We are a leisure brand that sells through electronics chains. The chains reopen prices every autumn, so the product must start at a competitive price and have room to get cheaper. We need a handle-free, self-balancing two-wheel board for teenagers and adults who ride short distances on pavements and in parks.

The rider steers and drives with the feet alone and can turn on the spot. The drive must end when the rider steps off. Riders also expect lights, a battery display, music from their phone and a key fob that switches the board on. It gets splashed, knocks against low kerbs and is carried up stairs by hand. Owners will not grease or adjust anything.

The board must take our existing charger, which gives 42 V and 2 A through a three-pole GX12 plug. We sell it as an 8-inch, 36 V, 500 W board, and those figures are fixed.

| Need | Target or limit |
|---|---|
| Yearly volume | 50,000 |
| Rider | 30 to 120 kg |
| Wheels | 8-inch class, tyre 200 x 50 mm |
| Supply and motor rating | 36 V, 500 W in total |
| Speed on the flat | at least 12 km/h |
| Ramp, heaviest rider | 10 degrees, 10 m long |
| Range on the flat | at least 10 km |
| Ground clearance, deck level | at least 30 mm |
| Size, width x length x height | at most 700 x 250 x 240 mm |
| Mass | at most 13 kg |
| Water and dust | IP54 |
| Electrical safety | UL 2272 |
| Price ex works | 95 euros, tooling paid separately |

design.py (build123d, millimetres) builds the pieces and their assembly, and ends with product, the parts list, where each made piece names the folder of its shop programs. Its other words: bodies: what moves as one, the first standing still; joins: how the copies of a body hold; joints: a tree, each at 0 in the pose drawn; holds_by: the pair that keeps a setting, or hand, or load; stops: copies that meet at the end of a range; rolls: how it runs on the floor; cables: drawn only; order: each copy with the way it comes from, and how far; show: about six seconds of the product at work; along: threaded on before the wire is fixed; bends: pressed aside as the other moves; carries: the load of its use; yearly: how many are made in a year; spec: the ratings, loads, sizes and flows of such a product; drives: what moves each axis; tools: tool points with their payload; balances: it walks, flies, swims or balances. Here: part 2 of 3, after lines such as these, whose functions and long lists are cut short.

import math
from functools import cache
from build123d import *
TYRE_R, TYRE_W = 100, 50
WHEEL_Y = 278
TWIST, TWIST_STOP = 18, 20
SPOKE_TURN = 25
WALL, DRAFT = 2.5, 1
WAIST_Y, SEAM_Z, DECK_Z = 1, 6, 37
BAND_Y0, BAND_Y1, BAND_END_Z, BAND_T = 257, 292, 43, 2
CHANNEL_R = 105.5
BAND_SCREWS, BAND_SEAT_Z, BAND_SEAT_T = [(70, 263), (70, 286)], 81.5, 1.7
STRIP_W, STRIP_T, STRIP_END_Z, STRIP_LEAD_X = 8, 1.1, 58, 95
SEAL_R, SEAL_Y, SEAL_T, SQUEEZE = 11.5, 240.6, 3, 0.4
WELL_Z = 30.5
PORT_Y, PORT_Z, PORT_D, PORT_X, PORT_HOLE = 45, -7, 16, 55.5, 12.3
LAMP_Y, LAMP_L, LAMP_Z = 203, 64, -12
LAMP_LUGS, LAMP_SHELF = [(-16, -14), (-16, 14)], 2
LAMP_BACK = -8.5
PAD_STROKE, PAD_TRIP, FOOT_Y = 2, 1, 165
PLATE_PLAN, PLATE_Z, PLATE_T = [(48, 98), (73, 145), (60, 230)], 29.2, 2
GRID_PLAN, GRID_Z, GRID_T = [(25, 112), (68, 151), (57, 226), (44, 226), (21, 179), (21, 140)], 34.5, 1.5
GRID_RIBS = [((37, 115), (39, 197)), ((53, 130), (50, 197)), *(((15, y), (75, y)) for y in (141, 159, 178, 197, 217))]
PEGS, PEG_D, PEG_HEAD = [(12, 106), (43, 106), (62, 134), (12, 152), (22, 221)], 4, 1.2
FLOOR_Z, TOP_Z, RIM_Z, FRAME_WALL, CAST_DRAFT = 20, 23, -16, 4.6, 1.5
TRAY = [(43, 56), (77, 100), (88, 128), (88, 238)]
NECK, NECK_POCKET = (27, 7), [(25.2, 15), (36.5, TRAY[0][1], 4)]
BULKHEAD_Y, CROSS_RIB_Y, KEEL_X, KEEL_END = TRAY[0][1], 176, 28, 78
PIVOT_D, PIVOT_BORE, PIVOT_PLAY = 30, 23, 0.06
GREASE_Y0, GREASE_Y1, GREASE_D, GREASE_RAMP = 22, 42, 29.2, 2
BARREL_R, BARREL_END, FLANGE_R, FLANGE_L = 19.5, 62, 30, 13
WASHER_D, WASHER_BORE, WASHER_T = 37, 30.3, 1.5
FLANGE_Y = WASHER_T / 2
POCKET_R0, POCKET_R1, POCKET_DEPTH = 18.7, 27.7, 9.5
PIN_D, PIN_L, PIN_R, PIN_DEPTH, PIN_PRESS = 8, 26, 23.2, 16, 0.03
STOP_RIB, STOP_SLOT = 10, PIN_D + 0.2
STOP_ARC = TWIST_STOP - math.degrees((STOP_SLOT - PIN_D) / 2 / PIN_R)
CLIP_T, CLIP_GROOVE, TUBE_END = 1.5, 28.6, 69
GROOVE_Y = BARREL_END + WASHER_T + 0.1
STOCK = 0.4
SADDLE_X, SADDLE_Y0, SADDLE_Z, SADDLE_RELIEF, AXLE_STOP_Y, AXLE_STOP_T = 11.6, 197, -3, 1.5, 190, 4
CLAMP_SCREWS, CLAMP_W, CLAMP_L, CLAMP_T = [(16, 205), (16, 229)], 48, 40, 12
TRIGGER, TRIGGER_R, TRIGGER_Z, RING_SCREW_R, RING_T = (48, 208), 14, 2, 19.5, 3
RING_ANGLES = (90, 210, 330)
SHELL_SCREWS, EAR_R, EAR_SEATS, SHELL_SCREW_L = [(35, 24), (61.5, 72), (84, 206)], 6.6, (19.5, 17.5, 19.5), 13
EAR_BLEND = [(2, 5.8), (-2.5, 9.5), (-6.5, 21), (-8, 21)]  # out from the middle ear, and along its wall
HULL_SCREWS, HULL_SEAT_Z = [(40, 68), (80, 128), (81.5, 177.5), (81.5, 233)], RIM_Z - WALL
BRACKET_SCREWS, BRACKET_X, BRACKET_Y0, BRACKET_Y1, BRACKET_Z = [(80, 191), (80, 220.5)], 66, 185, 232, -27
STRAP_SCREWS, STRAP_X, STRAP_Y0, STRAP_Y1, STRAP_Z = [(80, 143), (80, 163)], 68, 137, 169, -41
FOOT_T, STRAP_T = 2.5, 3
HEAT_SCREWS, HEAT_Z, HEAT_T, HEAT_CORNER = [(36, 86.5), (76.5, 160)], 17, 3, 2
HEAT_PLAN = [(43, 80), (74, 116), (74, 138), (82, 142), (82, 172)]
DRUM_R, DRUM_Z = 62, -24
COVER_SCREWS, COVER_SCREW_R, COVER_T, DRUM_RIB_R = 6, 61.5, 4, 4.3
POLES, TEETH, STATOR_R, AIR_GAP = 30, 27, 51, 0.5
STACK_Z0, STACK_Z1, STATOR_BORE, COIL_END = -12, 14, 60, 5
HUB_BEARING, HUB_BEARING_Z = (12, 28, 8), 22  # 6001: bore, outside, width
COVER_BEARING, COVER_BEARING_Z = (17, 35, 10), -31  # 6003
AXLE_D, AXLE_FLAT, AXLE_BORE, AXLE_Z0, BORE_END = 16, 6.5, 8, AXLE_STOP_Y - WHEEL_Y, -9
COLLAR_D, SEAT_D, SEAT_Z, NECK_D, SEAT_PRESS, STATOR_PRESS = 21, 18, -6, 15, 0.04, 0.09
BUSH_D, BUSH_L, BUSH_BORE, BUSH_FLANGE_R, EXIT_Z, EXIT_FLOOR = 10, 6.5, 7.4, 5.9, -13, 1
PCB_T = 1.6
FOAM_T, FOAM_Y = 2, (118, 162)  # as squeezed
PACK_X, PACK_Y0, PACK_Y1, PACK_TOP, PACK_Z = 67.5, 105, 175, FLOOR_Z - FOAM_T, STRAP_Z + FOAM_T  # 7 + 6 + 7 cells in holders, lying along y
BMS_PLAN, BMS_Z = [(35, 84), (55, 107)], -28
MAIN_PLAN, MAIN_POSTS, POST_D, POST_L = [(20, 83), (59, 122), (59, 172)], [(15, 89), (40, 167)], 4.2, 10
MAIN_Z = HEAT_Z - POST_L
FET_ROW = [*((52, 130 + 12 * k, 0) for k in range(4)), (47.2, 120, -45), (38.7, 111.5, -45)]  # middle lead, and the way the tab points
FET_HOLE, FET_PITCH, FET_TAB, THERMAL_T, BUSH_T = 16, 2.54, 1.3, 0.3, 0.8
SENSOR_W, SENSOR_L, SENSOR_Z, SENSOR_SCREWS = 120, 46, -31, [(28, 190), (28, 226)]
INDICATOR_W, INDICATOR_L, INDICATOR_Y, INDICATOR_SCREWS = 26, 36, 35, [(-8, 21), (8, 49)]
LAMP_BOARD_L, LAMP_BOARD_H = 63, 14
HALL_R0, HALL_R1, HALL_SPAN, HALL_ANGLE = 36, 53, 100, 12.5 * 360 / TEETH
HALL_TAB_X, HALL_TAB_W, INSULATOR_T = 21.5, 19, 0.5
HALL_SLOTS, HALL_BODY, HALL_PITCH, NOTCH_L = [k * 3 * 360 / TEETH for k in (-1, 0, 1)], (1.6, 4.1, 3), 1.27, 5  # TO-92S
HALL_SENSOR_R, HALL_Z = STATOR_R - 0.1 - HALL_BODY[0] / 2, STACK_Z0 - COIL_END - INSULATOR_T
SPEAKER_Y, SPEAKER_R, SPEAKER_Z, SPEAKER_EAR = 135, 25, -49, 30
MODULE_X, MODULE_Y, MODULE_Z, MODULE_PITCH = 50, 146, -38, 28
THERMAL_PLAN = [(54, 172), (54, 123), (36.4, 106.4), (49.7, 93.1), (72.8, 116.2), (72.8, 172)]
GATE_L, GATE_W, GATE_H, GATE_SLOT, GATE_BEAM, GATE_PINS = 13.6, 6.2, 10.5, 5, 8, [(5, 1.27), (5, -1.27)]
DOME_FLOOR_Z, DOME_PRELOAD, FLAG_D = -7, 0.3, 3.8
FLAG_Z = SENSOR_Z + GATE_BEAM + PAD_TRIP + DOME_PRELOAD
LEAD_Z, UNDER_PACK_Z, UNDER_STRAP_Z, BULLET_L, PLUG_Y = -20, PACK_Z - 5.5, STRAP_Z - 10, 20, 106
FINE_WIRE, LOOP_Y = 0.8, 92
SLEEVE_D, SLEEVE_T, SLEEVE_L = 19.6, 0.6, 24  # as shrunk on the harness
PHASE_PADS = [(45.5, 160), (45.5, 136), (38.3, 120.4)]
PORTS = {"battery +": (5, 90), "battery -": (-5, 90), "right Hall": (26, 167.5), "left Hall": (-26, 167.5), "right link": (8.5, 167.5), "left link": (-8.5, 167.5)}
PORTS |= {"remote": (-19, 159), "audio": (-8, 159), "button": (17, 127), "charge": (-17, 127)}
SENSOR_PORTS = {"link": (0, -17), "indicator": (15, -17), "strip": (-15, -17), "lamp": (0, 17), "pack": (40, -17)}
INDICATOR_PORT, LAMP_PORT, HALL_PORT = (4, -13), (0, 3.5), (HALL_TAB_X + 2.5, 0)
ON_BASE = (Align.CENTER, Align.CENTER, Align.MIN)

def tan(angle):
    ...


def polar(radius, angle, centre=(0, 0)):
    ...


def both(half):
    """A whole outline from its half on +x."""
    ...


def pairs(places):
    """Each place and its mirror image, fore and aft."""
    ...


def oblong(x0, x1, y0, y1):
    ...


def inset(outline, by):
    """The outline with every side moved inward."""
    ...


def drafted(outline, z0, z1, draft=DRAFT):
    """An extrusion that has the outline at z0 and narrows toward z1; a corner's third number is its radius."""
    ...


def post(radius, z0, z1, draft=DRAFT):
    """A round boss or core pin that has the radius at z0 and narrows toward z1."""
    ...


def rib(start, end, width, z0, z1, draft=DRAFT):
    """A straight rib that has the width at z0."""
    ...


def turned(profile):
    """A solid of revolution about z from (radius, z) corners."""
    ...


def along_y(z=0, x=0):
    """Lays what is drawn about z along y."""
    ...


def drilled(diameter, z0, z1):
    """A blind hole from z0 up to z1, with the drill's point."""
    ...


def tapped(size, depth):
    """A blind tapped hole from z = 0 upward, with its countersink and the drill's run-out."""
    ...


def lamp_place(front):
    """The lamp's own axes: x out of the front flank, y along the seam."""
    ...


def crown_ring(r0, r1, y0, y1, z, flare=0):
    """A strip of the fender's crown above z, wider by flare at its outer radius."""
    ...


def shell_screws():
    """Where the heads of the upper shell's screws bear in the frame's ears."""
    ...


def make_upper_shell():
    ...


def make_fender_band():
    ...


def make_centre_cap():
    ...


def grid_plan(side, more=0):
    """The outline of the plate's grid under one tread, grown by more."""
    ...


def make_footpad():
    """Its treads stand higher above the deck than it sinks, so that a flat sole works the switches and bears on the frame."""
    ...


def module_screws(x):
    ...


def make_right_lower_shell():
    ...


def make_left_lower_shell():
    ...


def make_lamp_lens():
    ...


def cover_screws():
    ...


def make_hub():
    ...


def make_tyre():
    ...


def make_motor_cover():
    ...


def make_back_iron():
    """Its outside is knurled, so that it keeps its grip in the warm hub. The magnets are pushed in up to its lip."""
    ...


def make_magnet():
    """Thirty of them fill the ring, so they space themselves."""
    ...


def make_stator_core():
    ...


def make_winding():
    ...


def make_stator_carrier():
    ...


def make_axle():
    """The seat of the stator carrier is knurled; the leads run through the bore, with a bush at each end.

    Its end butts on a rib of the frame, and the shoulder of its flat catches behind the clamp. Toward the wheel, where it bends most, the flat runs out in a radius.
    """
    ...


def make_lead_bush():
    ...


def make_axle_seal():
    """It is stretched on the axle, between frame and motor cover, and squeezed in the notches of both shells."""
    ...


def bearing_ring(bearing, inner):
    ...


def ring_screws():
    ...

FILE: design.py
def flange_pockets(pin):
    """The cored ring in the pivot flange. On the right a broad rib holds the pin; on the left two broad ribs with round seats are its stops."""
    stop = TWIST_STOP + math.degrees(math.asin(STOP_RIB / 2 / PIN_R))
    floor, lean = FLANGE_Y + POCKET_DEPTH, POCKET_DEPTH * tan(2)
    ring = turned([(POCKET_R0, 0), (POCKET_R1, 0), (POCKET_R1 - lean, floor), (POCKET_R0 + lean, floor)])
    ribs = [(90 + side * angle, width) for angle, width in ((stop, STOP_RIB), (90, 4.1), (150, 4.1))[pin:] for side in (1, -1)] + [(90, 2 * PIN_D)] * pin
    pockets = ring.cut(*(rib(polar(14, angle), polar(31, angle), width, floor, 0, 2) for angle, width in ribs))
    seats = [] if pin else [post(STOP_SLOT / 2 - 0.3, 0, floor, 2).moved(Pos(polar(PIN_R, 90 + side * STOP_ARC))) for side in (1, -1)]
    return (pockets + seats).moved(along_y())


def barrel_end():
    """All that lies short of the barrel's drafted inner end."""
    return drafted(oblong(-40, 40, -10, BARREL_END + 1.4), FLOOR_Z, -35, 1.4)


def pivot_cores(pin):
    """What the die's slide forms: the bore, the pockets, the pin's lead."""
    cores = [post(PIVOT_D / 2 - STOCK, 0, 70, 0.7).moved(along_y()) & barrel_end(), *flange_pockets(pin).solids()]
    return cores + [post(PIN_D / 2 - 0.5, 0, PIN_DEPTH + 1.5, 1.5).moved(along_y(-PIN_R))] * pin


def rim_screws(right):
    return pairs(HULL_SCREWS + BRACKET_SCREWS + ([] if right else STRAP_SCREWS))


def top_cores(right):
    """The pockets over barrel, bosses and saddle, and the bores for the triggers."""
    over_barrel = drafted(oblong(-16.4, 16.4, 50, BARREL_END - 2.2), TOP_Z, 12, 2) - post(BARREL_R, 0, 70, 0).moved(along_y())
    bosses = [post(2.6, TOP_Z, 5, 2).moved(Pos(place)) for place in rim_screws(right)]
    return [over_barrel, *bosses, drafted(oblong(-7.5, 7.5, SADDLE_Y0 + 4, 234), TOP_Z, 12, 3), *(post(TRIGGER_R, TRIGGER_Z, TOP_Z, -CAST_DRAFT).moved(Pos(place)) for place in pairs([TRIGGER]))]


def tray_room(wall=FRAME_WALL, z=FLOOR_Z):
    """The hollow of the tray; its two end walls are thinner than its sides."""
    corners = inset(both(TRAY), wall)
    for k, way in ((0, -1), (-1, -1), (len(TRAY) - 1, 1), (len(TRAY), 1)):
        (x, y), (next_x, next_y) = corners[k], corners[k + (1 if k in (0, len(TRAY)) else -1)]
        corners[k] = x + way * 0.3 * wall * (next_x - x) / (next_y - y), y + way * 0.3 * wall
    return drafted(corners, RIM_Z, z, CAST_DRAFT)


@cache
def frame_casting(right):
    """A frame as it leaves the die, which parts at the axle's height; the right one has the stop pin and the main board.

    The rims of its side walls carry the rider in tension, so they run from neck to saddle without a step.
    """
    room = tray_room()
    boss = lambda radius, z: post(radius, FLOOR_Z, z, CAST_DRAFT)
    web = lambda start, end, z, width=3.6: rib(start, end, width, FLOOR_Z, z, CAST_DRAFT)
    with BuildPart() as frame:
        for z in (TOP_Z, RIM_Z):
            add(drafted(both([NECK, *TRAY]), 0, z, CAST_DRAFT))
            with Locations(*pairs(SHELL_SCREWS if z > 0 else SHELL_SCREWS[::2])):
                add(post(EAR_R, 0, z, CAST_DRAFT))
            add([rib((x, y), (0.75 * x, y + 1.7), 2 * EAR_R - 0.2, 0, z, CAST_DRAFT) for x, y in pairs(SHELL_SCREWS[:1])])
        slant = math.degrees(math.atan2(TRAY[1][0] - TRAY[0][0], TRAY[1][1] - TRAY[0][1]))
        blend = drafted([(x, s * y) for s in (1, -1) for x, y in EAR_BLEND[::s]], 0, TOP_Z, CAST_DRAFT).moved(Pos(SHELL_SCREWS[1]) * Rot(0, 0, -slant))
        add([blend, blend.mirror(Plane.YZ)])
        add(room, mode=Mode.SUBTRACT)
        add([drafted(both(NECK_POCKET), z, math.copysign(2, z), 2) for z in (TOP_Z, RIM_Z)], mode=Mode.SUBTRACT)

        # Barrel with its flange and gable
        face = FLANGE_Y - STOCK
        add(turned([(0, face), (FLANGE_R, face), (FLANGE_R, FLANGE_L), (BARREL_R, FLANGE_L + 3), (BARREL_R, BULKHEAD_Y + 2), (0, BULKHEAD_Y + 2)]).moved(along_y()))
        add([post(BARREL_R, BULKHEAD_Y + 2, 70, 0).moved(along_y()) & barrel_end(), drafted(oblong(-19.8, 19.8, BULKHEAD_Y + 1, 70), FLOOR_Z, 0, CAST_DRAFT) & barrel_end()])
        ConvexPolyhedron(pairs([(30, BULKHEAD_Y + 0.05, RIM_Z), (30, BULKHEAD_Y + 3.15, RIM_Z), (11, BULKHEAD_Y + 0.5, -24), (11, BULKHEAD_Y + 2.7, -24)]))
        if right:
            with BuildSketch(Plane.XZ.offset(-10), mode=Mode.PRIVATE) as housing:
                Polygon(*both([(7.2, -PIN_R - 6.3), (7.8, -16)]), align=None)
                fillet(housing.vertices().group_by(Axis.Y)[0], 6)
            add(extrude(housing.sketch, -20, mode=Mode.PRIVATE) & drafted(oblong(-9, 9, 0, PIN_DEPTH + 6), -16, -31, 3))

        # Ribs, saddle, trigger towers and bosses hang from the floor
        inside = [web((x, BULKHEAD_Y + 1), (x, KEEL_END), 2) for x in (KEEL_X, -KEEL_X)]
        inside += [web((-86, CROSS_RIB_Y + 1.5), (86, CROSS_RIB_Y + 1.5), 9), *(web((s * SADDLE_X, CROSS_RIB_Y + 1.5), (s * 86, CROSS_RIB_Y + 1.5), RIM_Z) for s in (1, -1))]
        inside += [drafted(oblong(-SADDLE_X, SADDLE_X, SADDLE_Y0 - 0.6, 237), FLOOR_Z, SADDLE_Z, CAST_DRAFT)]
        stop = AXLE_STOP_Y + 0.3 - AXLE_STOP_T / 2
        inside += [web((-SADDLE_X, stop), (SADDLE_X, stop), 0, AXLE_STOP_T), *(web((x, CROSS_RIB_Y + 1.5), (x, CLAMP_SCREWS[0][1] - 4), 0) for x in (SADDLE_X, -SADDLE_X))]
        inside += [web((x, y), (x + math.copysign(8, x), y - 4 * (y <= TRAY[2][1])), RIM_Z, 9) for x, y in rim_screws(right)]
        inside += [web((x, y), (x, 238), SADDLE_Z, 14.6) for x, y in pairs(CLAMP_SCREWS[1:])] + [web((-x, y), (x, y), SADDLE_Z, 14.6) for x, y in CLAMP_SCREWS]
        for places, radius, z in ((pairs(CLAMP_SCREWS), 7.4, SADDLE_Z), (pairs([TRIGGER]), TRIGGER_R + 3.6, TRIGGER_Z), (ring_screws(), 4, TRIGGER_Z), (rim_screws(right), 4.6, RIM_Z), (pairs(SHELL_SCREWS[2:]), EAR_R + 0.9, RIM_Z)):
            inside += [boss(radius, z).moved(Pos(place)) for place in places]
        if right:
            inside += [boss(5, HEAT_Z).moved(Pos(place)) for place in pairs(HEAT_SCREWS)] + [web((x, 124), (x, CROSS_RIB_Y + 1), HEAT_Z) for x in (60, -60)]
        else:
            side, front = PACK_X + 1.8, BMS_PLAN[0][1] - 1.8
            inside += [web((x, 116), (x, CROSS_RIB_Y + 1), 8, 2.8) for x in (side, -side)] + [web((-32, front), (32, front), 10, 2.8)]
        add(inside[0].fuse(*inside[1:]) & room)

        # Cored openings
        add(pivot_cores(right), mode=Mode.SUBTRACT)
        add(drafted(oblong(-CLAMP_W / 2 - 2, CLAMP_W / 2 + 2, 230, 242), RIM_Z, SADDLE_Z, 3), mode=Mode.SUBTRACT)
        add([post(AXLE_D / 2 - STOCK, SADDLE_Y0 - 2, 242, 0).moved(along_y()), drafted(oblong(-7.85, 7.85, SADDLE_Y0 - 2, 242), SADDLE_Z, 0, 3)], mode=Mode.SUBTRACT)
        add(drafted(oblong(-9, 9, SADDLE_Y0 - 3, SADDLE_Y0 + SADDLE_RELIEF + 0.6), SADDLE_Z, AXLE_D / 2 + 0.6, 3), mode=Mode.SUBTRACT)
        add(post(BUSH_FLANGE_R + 0.2, CROSS_RIB_Y + 6, AXLE_STOP_Y + 2, 0).moved(along_y()), mode=Mode.SUBTRACT)
        add(top_cores(right), mode=Mode.SUBTRACT)
        with Locations(*pairs(CLAMP_SCREWS)):
            add(post(3.2, SADDLE_Z, 18, CAST_DRAFT), mode=Mode.SUBTRACT)
        add([core.moved(Pos(x, y)) for x, y, seat in shell_screws() for core in (post(3.7, seat, RIM_Z, -DRAFT), post(2.1, seat, TOP_Z, 2))], mode=Mode.SUBTRACT)
        with Locations(*rim_screws(right)):
            add(post(1.55, RIM_Z, RIM_Z + 8, 2), mode=Mode.SUBTRACT)
    return frame.part


def frame_taps(right):
    """Size, places, z of the face and depth of each kind of tapped hole; no depth: through."""
    taps = [(8, pairs(CLAMP_SCREWS), SADDLE_Z, 18.5), (3, ring_screws(), TRIGGER_Z, 7), (4, rim_screws(right), RIM_Z, 11)]
    return taps + [(4, pairs(HEAT_SCREWS), HEAT_Z, None)] * right


def frame(right):
    bore = PIVOT_D / 2
    with BuildPart() as part:
        add(frame_casting(right))
        with Locations(along_y()):
            add(turned([(0, 0), (35, 0), (35, FLANGE_Y), (bore + 0.5, FLANGE_Y), (bore, FLANGE_Y + 0.5), (bore, 66), (0, 66)]), mode=Mode.SUBTRACT)
            add(post(AXLE_D / 2, SADDLE_Y0, 242, 0), mode=Mode.SUBTRACT)
        add(drafted(oblong(-AXLE_D / 2, AXLE_D / 2, SADDLE_Y0, 242), SADDLE_Z, 0, 0), mode=Mode.SUBTRACT)
        add(drafted(oblong(-22, 22, BARREL_END, 66), -22, FLOOR_Z, 0), mode=Mode.SUBTRACT)
        if right:
            seat, floor = (PIN_D - PIN_PRESS) / 2, FLANGE_Y + PIN_DEPTH
            with Locations(along_y(-PIN_R)):
                add([turned([(0, 0), (seat + 1.05, 0), (seat, FLANGE_Y + 0.3), (seat, floor), (0, floor)]), drilled(PIN_D - 0.2, 0, floor + 1)], mode=Mode.SUBTRACT)
        else:
            with BuildSketch(Plane(along_y())):
                with BuildLine(mode=Mode.PRIVATE):
                    arc = CenterArc((0, 0), PIN_R, 90 - STOP_ARC, 2 * STOP_ARC)
                SlotArc(arc, STOP_SLOT)
            extrude(amount=FLANGE_Y + POCKET_DEPTH, mode=Mode.SUBTRACT)
        for size, places, z, depth in frame_taps(right):
            with Locations(*[(x, y, z) for x, y in places]):
                add(tapped(size, depth or 30), mode=Mode.SUBTRACT)
    return part.part


@cache
def make_right_frame():
    return frame(right=True)


@cache
def make_left_frame():
    return frame(right=False)


@cache
def make_pivot_tube():
    """It runs in EP2 lithium grease, which is packed into a waist in the middle of each barrel and coats the washers."""
    radius, groove = (PIVOT_D - PIVOT_PLAY) / 2, GROOVE_Y
    waist = [(radius, GREASE_Y0), (GREASE_D / 2, GREASE_Y0 + GREASE_RAMP), (GREASE_D / 2, GREASE_Y1 - GREASE_RAMP), (radius, GREASE_Y1)]
    with BuildPart() as tube:
        with BuildSketch(Plane.XZ):
            end = [*waist, (radius, groove), (CLIP_GROOVE / 2, groove), (CLIP_GROOVE / 2, groove + CLIP_T + 0.1), (radius, groove + CLIP_T + 0.1), (radius, TUBE_END - 1), (radius - 1, TUBE_END), (PIVOT_BORE / 2 + 0.8, TUBE_END), (PIVOT_BORE / 2, TUBE_END - 0.8)]
            Polygon(*end, *[(r, -z) for r, z in reversed(end)], align=None)
        revolve(axis=Axis.Z)
    return tube.part


@cache
def make_thrust_washer():
    with BuildPart() as washer:
        with BuildSketch():
            Circle(WASHER_D / 2)
            Circle(WASHER_BORE / 2, mode=Mode.SUBTRACT)
        extrude(amount=WASHER_T)
    return washer.part


@cache
def make_retaining_ring():
    with BuildPart() as ring:
        with BuildSketch():
            with Locations((0, -0.6)):
                Circle(17.2)
            with Locations(*pairs([(3.8, 16.4)])):
                Circle(2.9)
                Circle(1, mode=Mode.SUBTRACT)
            Circle(CLIP_GROOVE / 2, mode=Mode.SUBTRACT)
            Polygon(*oblong(-1.5, 1.5, 10, 22), align=None, mode=Mode.SUBTRACT)
        extrude(amount=CLIP_T)
    return ring.part


@cache
def make_stop_pin():
    with BuildPart() as pin:
        Cylinder(PIN_D / 2, PIN_L, align=ON_BASE)
        chamfer(pin.edges().filter_by(GeomType.CIRCLE), 0.8)
    return pin.part


@cache
def make_axle_clamp():
    with BuildPart() as clamp:
        Box(CLAMP_W, CLAMP_L, CLAMP_T, align=ON_BASE)
        with Locations(*[(x, y - SADDLE_Y0 - CLAMP_L / 2) for x, y in pairs(CLAMP_SCREWS)]):
            Hole(4.5)
    return clamp.part


# ---------------------------------------------------------------- rider switches and holders


@cache
def make_pad_plate():
    """It sinks, guided by its collars, until its ribs lie on the frame. A deep grid under each tread takes the foot's force to the studs, which press the domes."""
    under, tip, sole = PLATE_Z - PLATE_T, DOME_FLOOR_Z - DOME_PRELOAD, TOP_Z + PAD_STROKE
    with BuildPart() as plate:
        add(drafted(both([(x, y, 5) for x, y in PLATE_PLAN]), PLATE_Z, under, 2))
        ribs = [rib((-70, y), (70, y), 1.4, under, sole, 3) for y in range(116, 230, 24)] + [rib((x, 95), (x, 235), 1.4, under, sole, 3) for x in (-52, -30, 0, 30, 52)]
        add(ribs[0].fuse(*ribs[1:]) & drafted(inset(both(PLATE_PLAN), 2.5), under, TOP_Z, 3))
        cells = drafted(grid_plan(1, -GRID_T), PLATE_Z, GRID_Z, -DRAFT).cut(*(rib(*ends, GRID_T, PLATE_Z, GRID_Z) for ends in GRID_RIBS))
        grid = drafted(grid_plan(1), PLATE_Z, GRID_Z) - cells
        add([grid, grid.mirror(Plane.YZ)])
        with Locations(*pairs([TRIGGER])):
            add([post(6.6, under, tip), post(TRIGGER_R + 0.2, under, TOP_Z - 5) - post(TRIGGER_R - 1.3, under - 1.2, TOP_Z - 5, -DRAFT)])
            add(post(4.6, PLATE_Z, tip + 2), mode=Mode.SUBTRACT)
        with Locations(*pairs(PEGS)):
            add(post(PEG_D / 2, PLATE_Z, under, 0), mode=Mode.SUBTRACT)
    return plate.part


@cache
def make_trigger_dome():
    floor = DOME_FLOOR_Z - 2.5
    with BuildPart() as dome:
        with BuildSketch(Plane.XZ):
            Polygon((0, floor), (8, floor), (8.3, DOME_FLOOR_Z), (13.2, TRIGGER_Z - 1.6), (16.5, TRIGGER_Z - 1.6), (16.5, TRIGGER_Z), (12.8, TRIGGER_Z), (6.9, DOME_FLOOR_Z), (0, DOME_FLOOR_Z), align=None)
        revolve(axis=Axis.Z)
        add(post(FLAG_D / 2, floor, FLAG_Z))  # the flag breaks the beam; it is round, so the dome needs no clocking
    return dome.part


@cache
def make_dome_ring():
    under = TRIGGER_Z - RING_T
    with BuildPart() as ring:
        with BuildSketch(Plane.XY.offset(under)):
            Circle(RING_SCREW_R - 0.5)
            with Locations(*[polar(RING_SCREW_R, angle) for angle in RING_ANGLES]):
                Circle(3.8)
                Circle(1.7, mode=Mode.SUBTRACT)
        extrude(amount=RING_T)
        add(post(15.6, under, under - 3, 2))
        add([post(13.4, TRIGGER_Z, under - 3, -DRAFT), post(16.7, TRIGGER_Z, TRIGGER_Z - 1.4, 2)], mode=Mode.SUBTRACT)
    return ring.part


def bridge_room(half_width, z):
    """The inside of a bridge, open at both ends; half_width and z are those of its floor."""
    return drafted(oblong(-half_width, half_width, 90, 280), z, RIM_Z, -DRAFT)


def bridge(half_width, y0, y1, z, screws, wall):
    """A moulded U whose feet are screwed under the frame."""
    mouth = half_width + (RIM_Z - z) * tan(DRAFT)
    with BuildPart() as part:
        add(drafted(oblong(-mouth - wall, mouth + wall, y0, y1), RIM_Z, z - wall))
        add(drafted(both([(screws[0][0] + 5, screws[0][1] - 5, 3), (screws[0][0] + 5, screws[1][1] + 5, 3)]), RIM_Z, RIM_Z - FOOT_T))
        add(bridge_room(half_width, z), mode=Mode.SUBTRACT)
        with Locations(*pairs(screws)):
            add(post(2.25, RIM_Z, RIM_Z - FOOT_T, 0), mode=Mode.SUBTRACT)
    return part.part


@cache
def make_sensor_bracket():
    with BuildPart() as bracket:
        add(bridge(BRACKET_X, BRACKET_Y0, BRACKET_Y1, BRACKET_Z, BRACKET_SCREWS, 2.2))
        add([rib((-64, y), (64, y), 1.5, BRACKET_Z - 2.2, SENSOR_Z) for y in (BRACKET_Y0 + 1.5, BRACKET_Y1 - 1.8)])
        with Locations(*pairs(SENSOR_SCREWS)):
            add([post(3, BRACKET_Z - 2.2, SENSOR_Z), post(3, BRACKET_Z, BRACKET_Z + 3.5)])
            add(post(1.15, SENSOR_Z, BRACKET_Z + 3.5, 0), mode=Mode.SUBTRACT)
        with Locations(*pairs(SHELL_SCREWS[-1:])):
            add(post(4.6, RIM_Z, RIM_Z - FOOT_T, -2), mode=Mode.SUBTRACT)  # way for the driver to the upper shell's screws
        with Locations(*pairs([TRIGGER])):
            add(drafted(both([(11, -10, 3), (11, 10, 3)]), BRACKET_Z, SENSOR_Z, -2), mode=Mode.SUBTRACT)
    return bracket.part


@cache
def make_battery_strap():
    middle = (STRAP_Y0 + STRAP_Y1) / 2
    with BuildPart() as strap:
        add(bridge(STRAP_X, STRAP_Y0, STRAP_Y1, STRAP_Z, STRAP_SCREWS, STRAP_T))
        add([rib((-60, y), (60, y), 2.2, STRAP_Z - STRAP_T, STRAP_Z - STRAP_T - 4.2) for y in (STRAP_Y0 + 1.6, middle, STRAP_Y1 - 1.6)])
        with Locations(*[(x, middle + y) for x in (-31, 31) for y in (-7.2, 7.2)]):
            add(drafted(both([(27, -3.2, 2), (27, 3.2, 2)]), STRAP_Z, STRAP_Z - STRAP_T, -2), mode=Mode.SUBTRACT)
    return strap.part


@cache
def make_foam_strip():
    """The pack lies between three of them, which the strap squeezes by a third."""
    with BuildPart() as strip:
        Box(110, 8, 1.5 * FOAM_T, align=ON_BASE)
    return strip.part


# ---------------------------------------------------------------- electrics


def fet_places():
    """Middle lead and direction of the twelve power transistors."""
    return [(side * x, y, angle if side > 0 else 180 - angle) for side in (1, -1) for x, y, angle in FET_ROW]


def fet_screws():
    return [polar(FET_HOLE, angle, (x, y)) for x, y, angle in fet_places()]


def flat(outline, thickness, *holes):
    """A plate with (diameter, places) of holes."""
    with BuildPart() as plate:
        with BuildSketch():
            Polygon(*outline, align=None)
            for diameter, places in holes:
                with Locations(*places):
                    Circle(diameter / 2, mode=Mode.SUBTRACT)
        extrude(amount=thickness)
    return plate.part


@cache
def make_heat_plate():
    with BuildPart() as plate:
        add(flat(both(HEAT_PLAN), HEAT_T, (4.5, pairs(HEAT_SCREWS)), (3, fet_screws()), (POST_D, pairs(MAIN_POSTS))))
        fillet([edge for edge in plate.edges().filter_by(Axis.Z) if any(math.dist((abs(edge.center().X), edge.center().Y), corner) < 0.01 for corner in HEAT_PLAN)], HEAT_CORNER)
    return plate.part


@cache
def make_thermal_pad():
    return flat(THERMAL_PLAN, THERMAL_T, (3.2, fet_screws()[: len(FET_ROW)]))


@cache
def make_main_board():
    leads = [polar(k * FET_PITCH, angle + 90, (x, y)) for x, y, angle in fet_places() for k in (-1, 0, 1)]
    return flat(both(MAIN_PLAN), PCB_T, (3.2, pairs(MAIN_POSTS)), (3, pairs([*PHASE_PADS, PORTS["battery +"]])), (1.1, leads))


@cache
def make_sensor_board():
    pins = [(gate + x, y) for gate in (TRIGGER[0], -TRIGGER[0]) for x, y in pairs(GATE_PINS)]
    return flat(oblong(-SENSOR_W / 2, SENSOR_W / 2, -SENSOR_L / 2, SENSOR_L / 2), PCB_T, (3.2, [(x, y - TRIGGER[1]) for x, y in pairs(SENSOR_SCREWS)]), (0.8, pins))


def indicator_board():
    return flat(oblong(-INDICATOR_W / 2, INDICATOR_W / 2, -INDICATOR_L / 2, INDICATOR_L / 2), PCB_T, (2.4, [(x, y - INDICATOR_Y) for x, y in INDICATOR_SCREWS]))


@cache
def make_battery_indicator():
    return indicator_board()


@cache
def make_status_indicator():
    return indicator_board()


@cache
def make_lamp_board():
    return flat(oblong(-LAMP_BOARD_L / 2, LAMP_BOARD_L / 2, -LAMP_BOARD_H / 2, LAMP_BOARD_H / 2), PCB_T)


@cache
def make_hall_board():
    """The lead is soldered on a tab over the carrier's hollow, clear of the coils."""
    with BuildPart() as board:
        with BuildSketch() as outline:
            Circle(HALL_R1)
            Circle(HALL_R0, mode=Mode.SUBTRACT)
            Polygon((0, 0), polar(100, -HALL_SPAN / 2), polar(100, HALL_SPAN / 2), align=None, mode=Mode.INTERSECT)
            Polygon(*oblong(HALL_TAB_X, HALL_R0 + 1, -HALL_TAB_W / 2, HALL_TAB_W / 2), align=None)
            fillet([corner for corner in outline.vertices() if corner.X > HALL_TAB_X and abs(corner.Y) < HALL_TAB_W], 2)
            with Locations(*[Rot(0, 0, angle) * Pos(HALL_SENSOR_R, 0) for angle in HALL_SLOTS]), GridLocations(0, HALL_PITCH, 1, 3):
                Circle(0.75 / 2, mode=Mode.SUBTRACT)
        extrude(amount=PCB_T)
    return board.part


def insulator_plan():
    angles = [HALL_SPAN * (k / 6 - 0.5) for k in range(7)]
    return [polar(radius, way * angle) for radius, way in ((HALL_SENSOR_R - 1.5, 1), (HALL_R0 - 1, -1)) for angle in angles]


@cache
def make_hall_insulator():
    """It lies between the coil ends and the Hall board."""
    return flat(insulator_plan(), INSULATOR_T)


@cache
def make_hall_sensor():
    """TO-92S, with its leads down to the board."""
    with BuildPart() as sensor:
        Box(*HALL_BODY, align=(Align.CENTER, Align.CENTER, Align.MAX))
        with GridLocations(0, HALL_PITCH, 1, 3):
            Box(0.4, 0.4, STACK_Z0 + NOTCH_L - HALL_Z + PCB_T + 0.8, align=(Align.CENTER, Align.CENTER, Align.MAX))
    return sensor.part


@cache
def make_mosfet():
    """TO-220, lying on its tab, with its insulating bush and its leads bent up."""
    with BuildPart() as fet:
        add([drafted(oblong(3.2, 18.8, -5, 5), 0, FET_TAB, 0), drafted(oblong(3.2, 12.4, -5, 5), FET_TAB, 4.5, 3)])
        with Locations((FET_HOLE, 0)):
            add(post(3, FET_TAB, FET_TAB + BUSH_T, 0))
            Hole(1.55)
        with GridLocations(0, FET_PITCH, 1, 3):
            add([drafted(oblong(-0.25, 4, -0.4, 0.4), 2.3, 2.8, 0), drafted(oblong(-0.25, 0.25, -0.4, 0.4), 2.8, 9.5, 0), drafted(oblong(-0.25, 0.25, -0.7, 0.7), 2.8, POST_L - HEAT_T - THERMAL_T, 0)])
    return fet.part


@cache
def make_optical_gate():
    with BuildPart() as gate:
        Box(GATE_L, GATE_W, GATE_H, align=ON_BASE)
        with Locations((0, 0, 3)):
            Box(GATE_SLOT, GATE_W, GATE_H, align=ON_BASE, mode=Mode.SUBTRACT)
        with Locations(*pairs(GATE_PINS)):
            add(post(0.3, 0, -3, 0))
    return gate.part


@cache
def make_standoff():
    with BuildPart() as standoff:
        Cylinder(POST_D / 2, POST_L, align=ON_BASE)
        Hole(1.5)
    return standoff.part


@cache
def make_battery():
    with BuildPart() as pack:
        with BuildSketch(Plane.XZ.offset(-PACK_Y0)) as cells:
            Polygon(*oblong(-PACK_X, PACK_X, PACK_Z, PACK_TOP), align=None)
            fillet(cells.vertices(), 9)
        extrude(amount=PACK_Y0 - PACK_Y1)
        add(drafted(both([(*BMS_PLAN[0], 4), BMS_PLAN[1]]), BMS_Z, PACK_TOP, 0))
    return pack.part


@cache
def make_light_strip():
    middle = (BAND_Y0 + BAND_Y1) / 2
    with BuildPart() as strip:
        add(crown_ring(CHANNEL_R, CHANNEL_R + STRIP_T, middle - STRIP_W / 2, middle + STRIP_W / 2, STRIP_END_Z))
    return strip.part


@cache
def make_speaker():
    with BuildPart() as speaker:
        add(turned([(0, 6), (9, 7), (SPEAKER_R - 3, 0), (SPEAKER_R, 0), (SPEAKER_R, 2.5), (14, 9), (14, 16), (0, 16)]))
        with BuildSketch():
            for x in (SPEAKER_EAR, -SPEAKER_EAR):
                SlotCenterPoint((x * 0.93, 0), (x, 0), 7)
                with Locations((x, 0)):
                    Circle(1.6, mode=Mode.SUBTRACT)
        extrude(amount=1.2)
    return speaker.part


def module(width, *chips):
    with BuildPart() as part:
        add(flat(oblong(-width / 2, width / 2, -MODULE_PITCH / 2 - 4, MODULE_PITCH / 2 + 4), PCB_T, (3.2, [(0, side * MODULE_PITCH / 2) for side in (1, -1)])))
        for x, y, size in chips:
            with Locations((x, y, PCB_T)):
                Box(*size, align=ON_BASE)
    return part.part


@cache
def make_audio_module():
    return module(22, (3, 4, (10, 10, 1.6)), (3, -6, (6, 5, 1.6)), (-7.5, 5, (4.5, 6, 5)), (-7.5, -5, (4.5, 6, 5)))


@cache
def make_remote_receiver():
    return module(16, (3, 4, (5, 9, 1.6)), (3, -6, (4, 8, 3)), (-4.5, 0, (4.5, 8, 5)))


@cache
def make_power_button():
    with BuildPart() as button:
        with BuildSketch(Plane.XZ):
            Polygon((0, -11), (4.5, -11), (4.5, -8), (6, -8), (6, 0), (7.4, 0), (7.4, 1.2), (6.4, 2), (5, 2), (5, 1.2), (4.7, 1.2), (4.7, 3), (0, 3.3), align=None)
        revolve(axis=Axis.Z)
    return button.part


@cache
def make_charge_socket():
    with BuildPart() as socket:
        with BuildSketch(Plane.XZ):
            Polygon((0, -11), (4.5, -11), (4.5, -8), (6, -8), (6, 0), (7.4, 0), (7.4, 1.2), (6, 1.2), (6, 4), (4.8, 4), (4.8, -4), (0, -4), align=None)
        revolve(axis=Axis.Z)
        with PolarLocations(2.4, 3):
            add(post(0.5, -4, 2, 0))
    return socket.part


@cache
def make_panel_nut():
    with BuildPart() as nut:
        with BuildSketch():
            RegularPolygon(7, 6, major_radius=False)
            Circle(6, mode=Mode.SUBTRACT)
        extrude(amount=2.5)
    return nut.part


@cache
def make_harness_sleeve():
    """It keeps the wires off the mouth of the pivot tube."""
    with BuildPart() as sleeve:
        Cylinder(SLEEVE_D / 2, SLEEVE_L)
        Hole(SLEEVE_D / 2 - SLEEVE_T)
    return sleeve.part


@cache
def make_battery_plug():
    """An XT60 plug in its socket, along z."""
    with BuildPart() as plug:
        with BuildSketch():
            Polygon((-7.8, -4), (5.3, -4), (7.8, -1.5), (7.8, 1.5), (5.3, 4), (-7.8, 4), align=None)
        extrude(amount=12, both=True)
    return plug.part


@cache
def make_phase_plug():
    """A sleeved bullet pair, along z."""
    with BuildPart() as plug:
        Cylinder(3.2, BULLET_L)
        chamfer(plug.edges().filter_by(GeomType.CIRCLE), 1.2)
    return plug.part


@cache
def inline_plug(poles):
    """A JST SM plug in its socket, along z."""
    with BuildPart() as plug:
        Box(7, 2.5 * poles + 1.5, BULLET_L)
        with Locations((4, 0)):
            Box(1.5, 5, 10)
    return plug.part

# ---------------------------------------------------------------- screws


@cache
def pan_screw(size, length, head, height, point=0):
    with BuildPart() as screw:
        with BuildSketch(Plane.XZ):
            tip = [(0.1 * size, -length), (size / 2, point - length)] if point else [(0.38 * size, -length), (size / 2, 0.12 * size - length)]
            Polygon((0, -length), *tip, (size / 2, 0), (head / 2, 0), (head / 2, 0.5 * height), (0.32 * head, height), (0, height), align=None)
        revolve(axis=Axis.Z)
        with BuildSketch(Plane.XY.offset(height)):
            Rectangle(0.5 * head, 0.12 * head)
            Rectangle(0.12 * head, 0.5 * head)
        extrude(amount=-0.55 * height, mode=Mode.SUBTRACT)
    return screw.part


def machine_screw(size, length):
    return pan_screw(size, length, *{3: (5.6, 2.4), 4: (8, 3.1)}[size])


def tapping_screw(size, length):
    return pan_screw(size, length, 1.9 * size, 0.83 * size, 0.8 * size)


def socket_screw(profile, top, key, depth):
    with BuildPart() as screw:
        add(turned(profile))
        with BuildSketch(Plane.XY.offset(top)):
            RegularPolygon(key / 2, 6, major_radius=False)
        extrude(amount=-depth, mode=Mode.SUBTRACT)
    return screw.part


@cache
def make_clamp_screw():
    return socket_screw([(0, -30), (3.4, -30), (4, -29.4), (4, 0), (6.5, 0), (6.5, 7.2), (5.8, 8), (0, 8)], 8, 6, 4.4)


@cache
def make_cover_screw():
    return socket_screw([(0, -12), (1.6, -12), (2, -11.6), (2, -2.48), (4.48, 0), (0, 0)], 0, 2.5, 1.8)


# ---------------------------------------------------------------- places

RIGHT = Pos(0, 0, TYRE_R)
LEFT = RIGHT * Rot(0, TWIST, 0) * Rot(0, 0, 180)
HALVES, BODIES, FRONTS = (RIGHT, LEFT), ("right half", "left half"), (-1, 1)
AXLES = [half * Pos(0, WHEEL_Y) * along_y() for half in HALVES]
WHEELS = [AXLES[0], AXLES[1] * Rot(0, 0, 180 + SPOKE_TURN + TWIST)]
LAMPS = [half * lamp_place(front) for half, front in zip(HALVES, FRONTS)]
PANELS = [half * Pos(-front * PORT_X, PORT_Y, PORT_Z) * Rot(0, -90 * front, 0) for half, front in zip(HALVES, FRONTS)]
OVER, FLIP = Rot(180, 0, 0), Rot(0, 180, 0)
FET_Z = HEAT_Z - HEAT_T - THERMAL_T
HALL = Pos(0, 0, HALL_Z) * Rot(0, 0, HALL_ANGLE) * OVER
LAMP_BOARD = Plane((LAMP_BACK - PCB_T, 0, LAMP_Z + LAMP_SHELF + LAMP_BOARD_H / 2), x_dir=(0, 1, 0), z_dir=(1, 0, 0)).location
PHASE_LANES, HALL_LANE, LINK_LANE, CHARGE_LANE = (13, 21, 29), -17, -27, -34
PAIR, LINK = ("red", "black"), ("red", "green", "blue", "black")
PLUG_ROW, FINE_ROW, TAG_ROW = (-2, 0, 0), (1, 0, 0), (0, 4, 0)
PHASE_PLUGS = [RIGHT * Pos(20, y, LEAD_Z) * Rot(0, 90, 0) for x, y in PHASE_PADS] + [LEFT * Pos(x, PLUG_Y, UNDER_PACK_Z) * along_y() for x in PHASE_LANES]


def upward(frames, places, z):
    """Screws driven from below, with their heads at z."""
    return [place * Pos(x, y, z) * OVER for place in frames for x, y in places]


def downward(frames, places, z):
    return [place * Pos(x, y, z) for place in frames for x, y in places]


if __name__ == "__main__":
    assembly = Compound(children=[
        RIGHT * make_right_frame(),  # Right frame-1
        LEFT * make_left_frame(),  # Left frame-1
        RIGHT * along_y() * make_pivot_tube(),  # Pivot tube-1
        *[half * along_y() * Pos(0, 0, BARREL_END) * make_thrust_washer() for half in HALVES],  # Thrust washer
        RIGHT * along_y() * Pos(0, 0, -FLANGE_Y) * make_thrust_washer(),  # Thrust washer-3
        *[half * along_y() * Pos(0, 0, GROOVE_Y + 0.05) * make_retaining_ring() for half in HALVES],  # Retaining ring
        *[half * along_y() * Pos(0, 0, TUBE_END - SLEEVE_L / 2 - 3) * make_harness_sleeve() for half in HALVES],  # Harness sleeve
        RIGHT * along_y(-PIN_R) * Pos(0, 0, FLANGE_Y + PIN_DEPTH - PIN_L) * make_stop_pin(),  # Stop pin-1

        *[axle * make_axle() for axle in AXLES],  # Axle
        *[axle * place * make_lead_bush() for axle in AXLES for place in (Pos(0, COLLAR_D / 2, EXIT_Z) * Rot(90, 0, 0), Pos(0, 0, AXLE_Z0))],  # Lead bush
        *[axle * Pos(0, 0, SEAL_Y - WHEEL_Y) * make_axle_seal() for axle in AXLES],  # Axle seal
        *[axle * make_stator_carrier() for axle in AXLES],  # Stator carrier
        *[axle * make_stator_core() for axle in AXLES],  # Stator core
        *[axle * make_winding() for axle in AXLES],  # Stator winding
        *[axle * HALL * Pos(0, 0, -INSULATOR_T) * make_hall_insulator() for axle in AXLES],  # Hall insulator
        *[axle * HALL * make_hall_board() for axle in AXLES],  # Hall board
        *[axle * Rot(0, 0, HALL_ANGLE + angle) * Pos(HALL_SENSOR_R, 0, STACK_Z0 + NOTCH_L) * make_hall_sensor() for axle in AXLES for angle in HALL_SLOTS],  # Hall sensor
        *[axle * Pos(0, 0, HUB_BEARING_Z) * bearing_ring(HUB_BEARING, True) for axle in AXLES],  # Hub bearing inner ring
        *[wheel * Pos(0, 0, HUB_BEARING_Z) * bearing_ring(HUB_BEARING, False) for wheel in WHEELS],  # Hub bearing outer ring
        *[axle * Pos(0, 0, COVER_BEARING_Z) * bearing_ring(COVER_BEARING, True) for axle in AXLES],  # Cover bearing inner ring
        *[wheel * Pos(0, 0, COVER_BEARING_Z) * bearing_ring(COVER_BEARING, False) for wheel in WHEELS],  # Cover bearing outer ring
        *[wheel * make_hub() for wheel in WHEELS],  # Hub
        *[wheel * make_back_iron() for wheel in WHEELS],  # Back iron
        *[wheel * Rot(0, 0, 360 * k / POLES) * make_magnet() for wheel in WHEELS for k in range(POLES)],  # Magnet
        *[wheel * make_tyre() for wheel in WHEELS],  # Tyre
        *[wheel * make_motor_cover() for wheel in WHEELS],  # Motor cover
        *[place * make_cover_screw() for place in upward(WHEELS, cover_screws(), DRUM_Z - COVER_T)],  # Cover screw
        *[half * Pos(0, SADDLE_Y0 + CLAMP_L / 2, -AXLE_FLAT - CLAMP_T) * make_axle_clamp() for half in HALVES],  # Axle clamp
        *[place * make_clamp_screw() for place in upward(HALVES, pairs(CLAMP_SCREWS), -AXLE_FLAT - CLAMP_T)],  # Clamp screw

        *[half * make_footpad() for half in HALVES],  # Footpad
        *[half * make_pad_plate() for half in HALVES],  # Pad plate
        *[place * make_trigger_dome() for place in downward(HALVES, pairs([TRIGGER]), 0)],  # Trigger dome
        *[place * make_dome_ring() for place in downward(HALVES, pairs([TRIGGER]), 0)],  # Dome ring
        *[place * machine_screw(3, 8) for place in upward(HALVES, ring_screws(), TRIGGER_Z - RING_T)],  # Ring screw
        *[half * make_sensor_bracket() for half in HALVES],  # Sensor bracket
        *[place * machine_screw(4, 12) for place in upward(HALVES, pairs(BRACKET_SCREWS), RIM_Z - FOOT_T)],  # Bracket screw
        *[half * Pos(0, TRIGGER[1], SENSOR_Z) * FLIP * make_sensor_board() for half in HALVES],  # Sensor board
        *[place * make_optical_gate() for place in downward(HALVES, pairs([TRIGGER]), SENSOR_Z)],  # Optical gate
        *[place * tapping_screw(2.9, 8) for place in upward(HALVES, pairs(SENSOR_SCREWS), SENSOR_Z - PCB_T)],  # Sensor board screw

        RIGHT * Pos(0, 0, HEAT_Z - HEAT_T) * make_heat_plate(),  # Heat plate-1
        *[place * make_standoff() for place in upward([RIGHT], pairs(MAIN_POSTS), HEAT_Z)],  # Standoff
        *[RIGHT * place * make_thermal_pad() for place in (Pos(0, 0, FET_Z), Pos(0, 0, FET_Z + THERMAL_T) * FLIP)],  # Thermal pad
        *[RIGHT * Pos(x, y, FET_Z) * Rot(0, 0, angle) * OVER * make_mosfet() for x, y, angle in fet_places()],  # MOSFET
        *[place * machine_screw(3, 6) for place in upward([RIGHT], fet_screws(), FET_Z - FET_TAB - BUSH_T)],  # MOSFET screw
        RIGHT * Pos(0, 0, MAIN_Z) * FLIP * make_main_board(),  # Main board-1
        *[place * machine_screw(3, 6) for place in upward([RIGHT], pairs(MAIN_POSTS), MAIN_Z - PCB_T)],  # Main board screw
        *[place * machine_screw(4, 8) for place in upward([RIGHT], pairs(HEAT_SCREWS), HEAT_Z - HEAT_T)],  # Heat plate screw
        LEFT * make_battery(),  # Battery-1
        LEFT * make_battery_strap(),  # Battery strap-1
        *[LEFT * place * make_foam_strip() for place in (Pos(0, (STRAP_Y0 + STRAP_Y1) / 2, STRAP_Z), *(Pos(0, y, FLOOR_Z) * OVER for y in FOAM_Y))],  # Foam strip
        *[place * machine_screw(4, 12) for place in upward([LEFT], pairs(STRAP_SCREWS), RIM_Z - FOOT_T)],  # Strap screw
        LEFT * Pos(0, PLUG_Y, UNDER_PACK_Z) * along_y() * make_battery_plug(),  # Battery plug-1
        *[place * make_phase_plug() for place in PHASE_PLUGS],  # Phase plug
        LEFT * Pos(HALL_LANE, PLUG_Y, UNDER_PACK_Z) * along_y() * Rot(0, 0, 90) * inline_plug(5),  # Hall plug-1
        LEFT * Pos(CHARGE_LANE, PLUG_Y, UNDER_PACK_Z) * along_y() * Rot(0, 0, 90) * inline_plug(2),  # Charge plug-1

        *[half * make_upper_shell() for half in HALVES],  # Upper shell
        *[half * Pos(place) * OVER * tapping_screw(3.5, SHELL_SCREW_L) for half in HALVES for place in shell_screws()],  # Upper shell screw
        *[half * make_light_strip() for half in HALVES],  # Light strip
        *[half * make_fender_band() for half in HALVES],  # Fender band
        *[place * tapping_screw(2.2, 6.5) for place in upward(HALVES, pairs(BAND_SCREWS), BAND_SEAT_Z - BAND_SEAT_T)],  # Band screw
        *[half * make_centre_cap() for half in HALVES],  # Centre cap
        RIGHT * Pos(0, INDICATOR_Y, WELL_Z - PCB_T) * make_status_indicator(),  # Status indicator-1
        LEFT * Pos(0, INDICATOR_Y, WELL_Z - PCB_T) * make_battery_indicator(),  # Battery indicator-1
        *[place * tapping_screw(2.2, 6.5) for place in upward(HALVES, INDICATOR_SCREWS, WELL_Z - PCB_T)],  # Indicator screw

        RIGHT * make_right_lower_shell(),  # Right lower shell-1
        LEFT * make_left_lower_shell(),  # Left lower shell-1
        *[place * machine_screw(4, 12) for place in upward(HALVES, pairs(HULL_SCREWS), HULL_SEAT_Z)],  # Lower shell screw
        *[lamp * make_lamp_lens() for lamp in LAMPS],  # Lamp lens
        *[lamp * LAMP_BOARD * make_lamp_board() for lamp in LAMPS],  # Lamp board
        *[place * tapping_screw(2.9, 9.5) for place in downward(LAMPS, LAMP_LUGS, LAMP_Z + LAMP_SHELF)],  # Lens screw
        PANELS[0] * make_power_button(),  # Power button-1
        PANELS[1] * make_charge_socket(),  # Charge socket-1
        *[panel * Pos(0, 0, -4.5) * make_panel_nut() for panel in PANELS],  # Panel nut
        RIGHT * Pos(0, SPEAKER_Y, SPEAKER_Z) * make_speaker(),  # Speaker-1
        *[place * tapping_screw(2.9, 8) for place in downward([RIGHT], pairs([(SPEAKER_EAR, SPEAKER_Y)]), SPEAKER_Z + 1.2)],  # Speaker screw
        RIGHT * Pos(MODULE_X, MODULE_Y, MODULE_Z) * make_audio_module(),  # Audio module-1
        RIGHT * Pos(-MODULE_X, MODULE_Y, MODULE_Z) * make_remote_receiver(),  # Remote receiver-1
        *[place * tapping_screw(2.9, 8) for place in downward([RIGHT], module_screws(MODULE_X) + module_screws(-MODULE_X), MODULE_Z + PCB_T)],  # Module screw
    ])


# ---------------------------------------------------------------- leads


def spots(k, *corners, frame=None):
    """Corners of a lead's way, fixed to half k."""
    return [(BODIES[k], ((frame or HALVES[k]) * Pos(*corner)).position) for corner in corners]


def lead(diameter, colour, way):
    """A lead along straight runs, with its corners bent to three diameters."""
    runs = [b - a for (_, a), (_, b) in zip(way, way[1:])]
    through = [(*way[0], runs[0])]
    for k, ((body, corner), before, after) in enumerate(zip(way[1:], runs, runs[1:])):
        room = min(before.length * (0.49 if k else 0.95), after.length * (0.49 if k < len(runs) - 2 else 0.95))
        tangent = min(3.1 * diameter * tan(before.get_angle(after) / 2), room)
        through += [(body, corner + run.normalized() * (side * tangent), run) for run, side in ((before, -1), (after, 1)) if tangent > 0.5 or side > 0]
    through.append((*way[-1], runs[-1]))
    return {"d": diameter, "finish": f"{colour} rubber", "through": [[body, [round(v, 2) for v in at], [round(v, 3) for v in run.normalized()]] for body, at, run in through]}


def loom(colours, way, first=PLUG_ROW, diameter=1.2, last=PLUG_ROW):
    """Single wires along one way; at its ends they fan out to rows of contacts, whose pitches are first and last."""
    wires, corners = [], [(1, 1, 1), (-1, -1, 1), (1, -1, -1), (-1, 1, -1)]
    for k, colour in enumerate(colours):
        ends = [Vector(heading(BODIES.index(way[end][0]), row)) * (k - (len(colours) - 1) / 2) for end, row in ((0, first), (-1, last))]
        shifts = [ends[0], *[Vector(corners[k]) * diameter / 2] * (len(way) - 2), ends[1]]
        wires.append(lead(diameter, colour, [(body, at + shift) for (body, at), shift in zip(way, shifts)]))
    return wires


def heading(k, way):
    """A direction of half k, as the product stands."""
    return [round(v, 5) for v in (HALVES[k] * Pos(*way)).position - HALVES[k].position]


def to_main(x, y, z=LEAD_Z, plug=5):
    """The last run of a lead: up to its socket or pad on the main board."""
    return spots(0, (x, y, z), (x, y, MAIN_Z - PCB_T - plug))


def sensor_port(k, name, z=-48):
    x, y = SENSOR_PORTS[name]
    return spots(k, (x, TRIGGER[1] + y, z), (x, TRIGGER[1] + y, SENSOR_Z - PCB_T - 5))


def through_pivot(x, z):
    """From the left half to the right, at a place in the tube's bore."""
    return spots(1, (-x, 79.5, z)) + spots(0, (x, 78.5, z))


def from_stator(k, wire):
    """Out of the motor through the axle: wires 0 to 2 are the phases, and 3 is the Hall lead, five cores drawn as one"""
    x, y, turn = (1.35, -1.35)[wire % 2], (1.35, -1.35)[wire // 2], EXIT_Z + (-0.4, 2.1)[wire // 2]
    start = [*((HALL * Pos(*HALL_PORT, z)).position for z in (0, HALL_Z - turn)), (-13, 19, turn)] if wire == 3 else [(6 * x + 3 * y, 32.5, -17.3), (4 * x + 2 * y, 24, -18)]
    return spots(k, *start, (x, 17, turn), (x, y, turn), frame=AXLES[k]) + spots(k, (x, 182 + y, -y))


def to_plug(lane):
    """From the left axle under the battery strap to a plug."""
    return spots(1, (lane / 4, 181, UNDER_STRAP_Z), (lane, 150, UNDER_STRAP_Z), (lane, STRAP_Y0 - 2, UNDER_STRAP_Z), (lane, PLUG_Y + 16, UNDER_PACK_Z), (lane, PLUG_Y + BULLET_L / 2, UNDER_PACK_Z))


def from_plug(lane, length=BULLET_L):
    return spots(1, (lane, PLUG_Y - length / 2, UNDER_PACK_Z), (lane, 79.5, UNDER_PACK_Z))


def leads():
    colours, out = ("yellow", "blue", "green"), []
    for wire, (colour, (x, y), lane, slot) in enumerate(zip(colours, PHASE_PADS, PHASE_LANES, ((-7.5, -1.5), (-7, 3), (-3.5, 6.5)))):
        out.append(lead(2.4, colour, from_stator(0, wire) + spots(0, (2 - 3 * wire, 182, LEAD_Z), (2 - 3 * wire, y, LEAD_Z), (20 - BULLET_L / 2, y, LEAD_Z))))
        out.append(lead(2.4, colour, spots(0, (20 + BULLET_L / 2, y, LEAD_Z)) + to_main(x, y, plug=0)))
        out.append(lead(2.4, colour, from_stator(1, wire) + to_plug(lane)))
        way = from_plug(lane) + through_pivot(*slot)
        out.append(lead(2.4, colour, way + spots(0, (-20 + 4 * wire, 78.5, LEAD_Z)) + to_main(-x, y, plug=0)))
    out.append(lead(2.6, "black", from_stator(0, 3) + spots(0, (2, 181, LEAD_Z - 5)) + to_main(*PORTS["right Hall"], LEAD_Z - 5)))
    out.append(lead(2.6, "black", from_stator(1, 3) + to_plug(HALL_LANE)))
    way = from_plug(HALL_LANE) + through_pivot(1, 7)
    out.append(lead(2.6, "black", way + spots(0, (10, 78.5, LEAD_Z - 3)) + to_main(*PORTS["left Hall"], LEAD_Z - 3)))
    for name, colour, side in (("battery +", "red", 1), ("battery -", "black", -1)):
        lane = -3.6 * side
        out.append(lead(3.4, colour, spots(1, (lane, STRAP_Y0 - 4, PACK_Z), (lane, PLUG_Y + 18, UNDER_PACK_Z), (lane, PLUG_Y + 12, UNDER_PACK_Z))))
        way = from_plug(lane, 24) + through_pivot(2.2 * side, -7)[:1] + spots(0, (2.2 * side, 68, -7))
        out.append(lead(3.4, colour, way + to_main(*PORTS[name], -7, plug=0)))
    out += loom(LINK, sensor_port(0, "link")[::-1] + to_main(*PORTS["right link"], -48))
    way = sensor_port(1, "link", UNDER_STRAP_Z - 3)[::-1] + spots(1, (LINK_LANE, 165, UNDER_STRAP_Z - 3), (LINK_LANE, STRAP_Y0 - 2, UNDER_STRAP_Z), (LINK_LANE, PLUG_Y + 8, UNDER_PACK_Z), (LINK_LANE, 79.5, UNDER_PACK_Z)) + through_pivot(5.5, 4.5)
    out += loom(LINK, way + spots(0, (15, 78.5, LEAD_Z)) + to_main(*PORTS["left link"]))

    # The pack's second thermistor is read by the left sensor board, so its lead need not pass the pivot
    x = SENSOR_PORTS["pack"][0]
    way = spots(1, (x, PACK_Y1, -30), (x, PACK_Y1 + 5, -30), (x, PACK_Y1 + 5, -46))
    out += loom(("white", "black"), way + sensor_port(1, "pack", -46), (2, 0, 0), FINE_WIRE, (2, 0, 0))

    # What is fixed in a lower shell has a loop of slack, so that it is plugged in with the shell 120 mm off its seat
    tail, top, loop = PORT_X - 11, MODULE_Z + PCB_T + 5, LEAD_Z - 7
    port = [(tail, PORT_Y, PORT_Z), (tail - 2.6, PORT_Y, PORT_Z - 4), (tail - 2.6, PORT_Y, loop), (25, 59, loop), (25, 76, loop)]
    out += loom(PAIR, spots(0, *port, (25, 152, loop), (13, 152, loop)) + to_main(*PORTS["button"], loop), TAG_ROW)
    way = [(-x, y, z) for x, y, z in port] + [(x, y, UNDER_PACK_Z) for x, y in ((CHARGE_LANE - 11, 97), (CHARGE_LANE - 11, 130), (CHARGE_LANE, 130), (CHARGE_LANE, PLUG_Y + BULLET_L / 2))]
    out += loom(PAIR, spots(1, *way), TAG_ROW, 1.5)
    out += loom(PAIR, from_plug(CHARGE_LANE) + through_pivot(7, -1) + spots(0, (19, 78.5, LEAD_Z + 3)) + to_main(*PORTS["charge"], LEAD_Z + 3, 7), (2.5, 0, 0), 1.5, (-2.5, 0, 0))
    x, y = MODULE_X - 7.5, MODULE_Y + 5
    way = spots(0, (x, y, top), (x, y, loop - 2), (x - 7, y - 7, loop - 2), (x - 7, LOOP_Y, loop - 2), (PORTS["audio"][0], LOOP_Y, loop - 2))
    out += loom(PAIR, way + to_main(*PORTS["audio"], loop - 2, 4.5), (-1.5, 0, 0), FINE_WIRE, (-1.5, 0, 0))
    out += loom(PAIR, spots(0, (x, y - 10, top), (x, y - 10, top + 5.5), (19, SPEAKER_Y + 4, top + 2), (19, SPEAKER_Y + 4, SPEAKER_Z + 6)))
    x = -MODULE_X - 4.5
    way = spots(0, (x, MODULE_Y, top), (x, MODULE_Y, loop), (x + 8, LOOP_Y, loop), (PORTS["remote"][0], LOOP_Y, loop))
    out += loom(("red", "white", "black"), way + to_main(*PORTS["remote"], loop))
    for k, front in enumerate(FRONTS):
        rear = lambda *corners: spots(k, *[(-front * x, y, z) for x, y, z in corners])
        way = spots(k, (INDICATOR_PORT[0], INDICATOR_Y + INDICATOR_PORT[1], WELL_Z - PCB_T - 1.7))
        way += rear((22, 13, 27.5), (38, 11, 24), (44, 14, 12), (59, 52, 12), (72.5, 72, 12), (92, 128, 12), (95, 189, 12), (94, 189, RIM_Z - 3), (70, 190, -41))
        out += loom(("red", "yellow", "black"), way + sensor_port(k, "indicator"), FINE_ROW, FINE_WIRE)

        # The strip's lead crosses the channel under the band and runs down its duct, where hot glue holds it
        middle, x = (BAND_Y0 + BAND_Y1) / 2, STRIP_LEAD_X
        way = spots(k, (92.2, middle, STRIP_END_Z - 0.5), (93.6, middle - 5, 54.9), (x, BAND_Y0 + 2.8, 52.1), (x, BAND_Y0 + 2.4, 42), (x, 253.5, 33), (x, 247, 13), (x, 246, SEAM_Z + 1))
        way += spots(k, (x, 235, SEAM_Z + 1), (92, 235, RIM_Z - 4), (89, 224, RIM_Z - 10), (71, 214, -41))
        out += loom(PAIR, way + sensor_port(k, "strip", -46), TAG_ROW, FINE_WIRE)
        way = spots(k, (LAMP_BACK - PCB_T, 0, 0.5), (-16.5, 0, 0.5), (-16.5, 0, RIM_Z - 7), frame=LAMPS[k]) + spots(k, (front * 71, 204, -40))
        out += loom(PAIR, way + sensor_port(k, "lamp", -46), (0, front, 0), FINE_WIRE)
    return out


# ---------------------------------------------------------------- product

UP, DOWN, OUT, IN = (0, 0, 1), (0, 0, -1), (0, 1, 0), (0, -1, 0)
PER_HALF = {"Thrust washer": 1, "Retaining ring": 1, "Axle": 1, "Lead bush": 2, "Axle seal": 1, "Stator carrier": 1, "Stator core": 1, "Stator winding": 1, "Hall insulator": 1, "Hall board": 1, "Hall sensor": 3,
            "Hub bearing inner ring": 1, "Cover bearing inner ring": 1, "Axle clamp": 1, "Clamp screw": 4, "Trigger dome": 2, "Dome ring": 2, "Ring screw": 6, "Sensor bracket": 1, "Bracket screw": 4, "Sensor board": 1, "Optical gate": 2,
            "Sensor board screw": 4, "Phase plug": 3, "Upper shell": 1, "Upper shell screw": 6, "Light strip": 1, "Fender band": 1, "Band screw": 4, "Centre cap": 1, "Indicator screw": 2,
            "Lower shell screw": 8, "Lamp lens": 1, "Lamp board": 1, "Lens screw": 2, "Panel nut": 1}
PER_PAD = {"Footpad": 1, "Pad plate": 1}
PER_WHEEL = {"Hub bearing outer ring": 1, "Cover bearing outer ring": 1, "Hub": 1, "Back iron": 1, "Magnet": POLES, "Tyre": 1, "Motor cover": 1, "Cover screw": COVER_SCREWS}


def numbered(name, count, first=1):
    return [f"{name}-{n}" for n in range(first, first + count)]


def of(k, *names):
    """The copies of these pieces that belong to side k."""
    counts = PER_HALF | PER_PAD | PER_WHEEL
    return [copy for name in names for copy in numbered(name, counts[name], k * counts[name] + 1)]


def put(k, copies, way=None, travel=40):
    return {"put": copies} | ({"from": heading(k, way), "travel": travel} if way else {})


def group(k, name, steps, way, travel):
    name = f"{('right', 'left')[k]} {name}"
    return [{"group": name, "steps": steps}, put(k, [f"@{name}"], way, travel)]
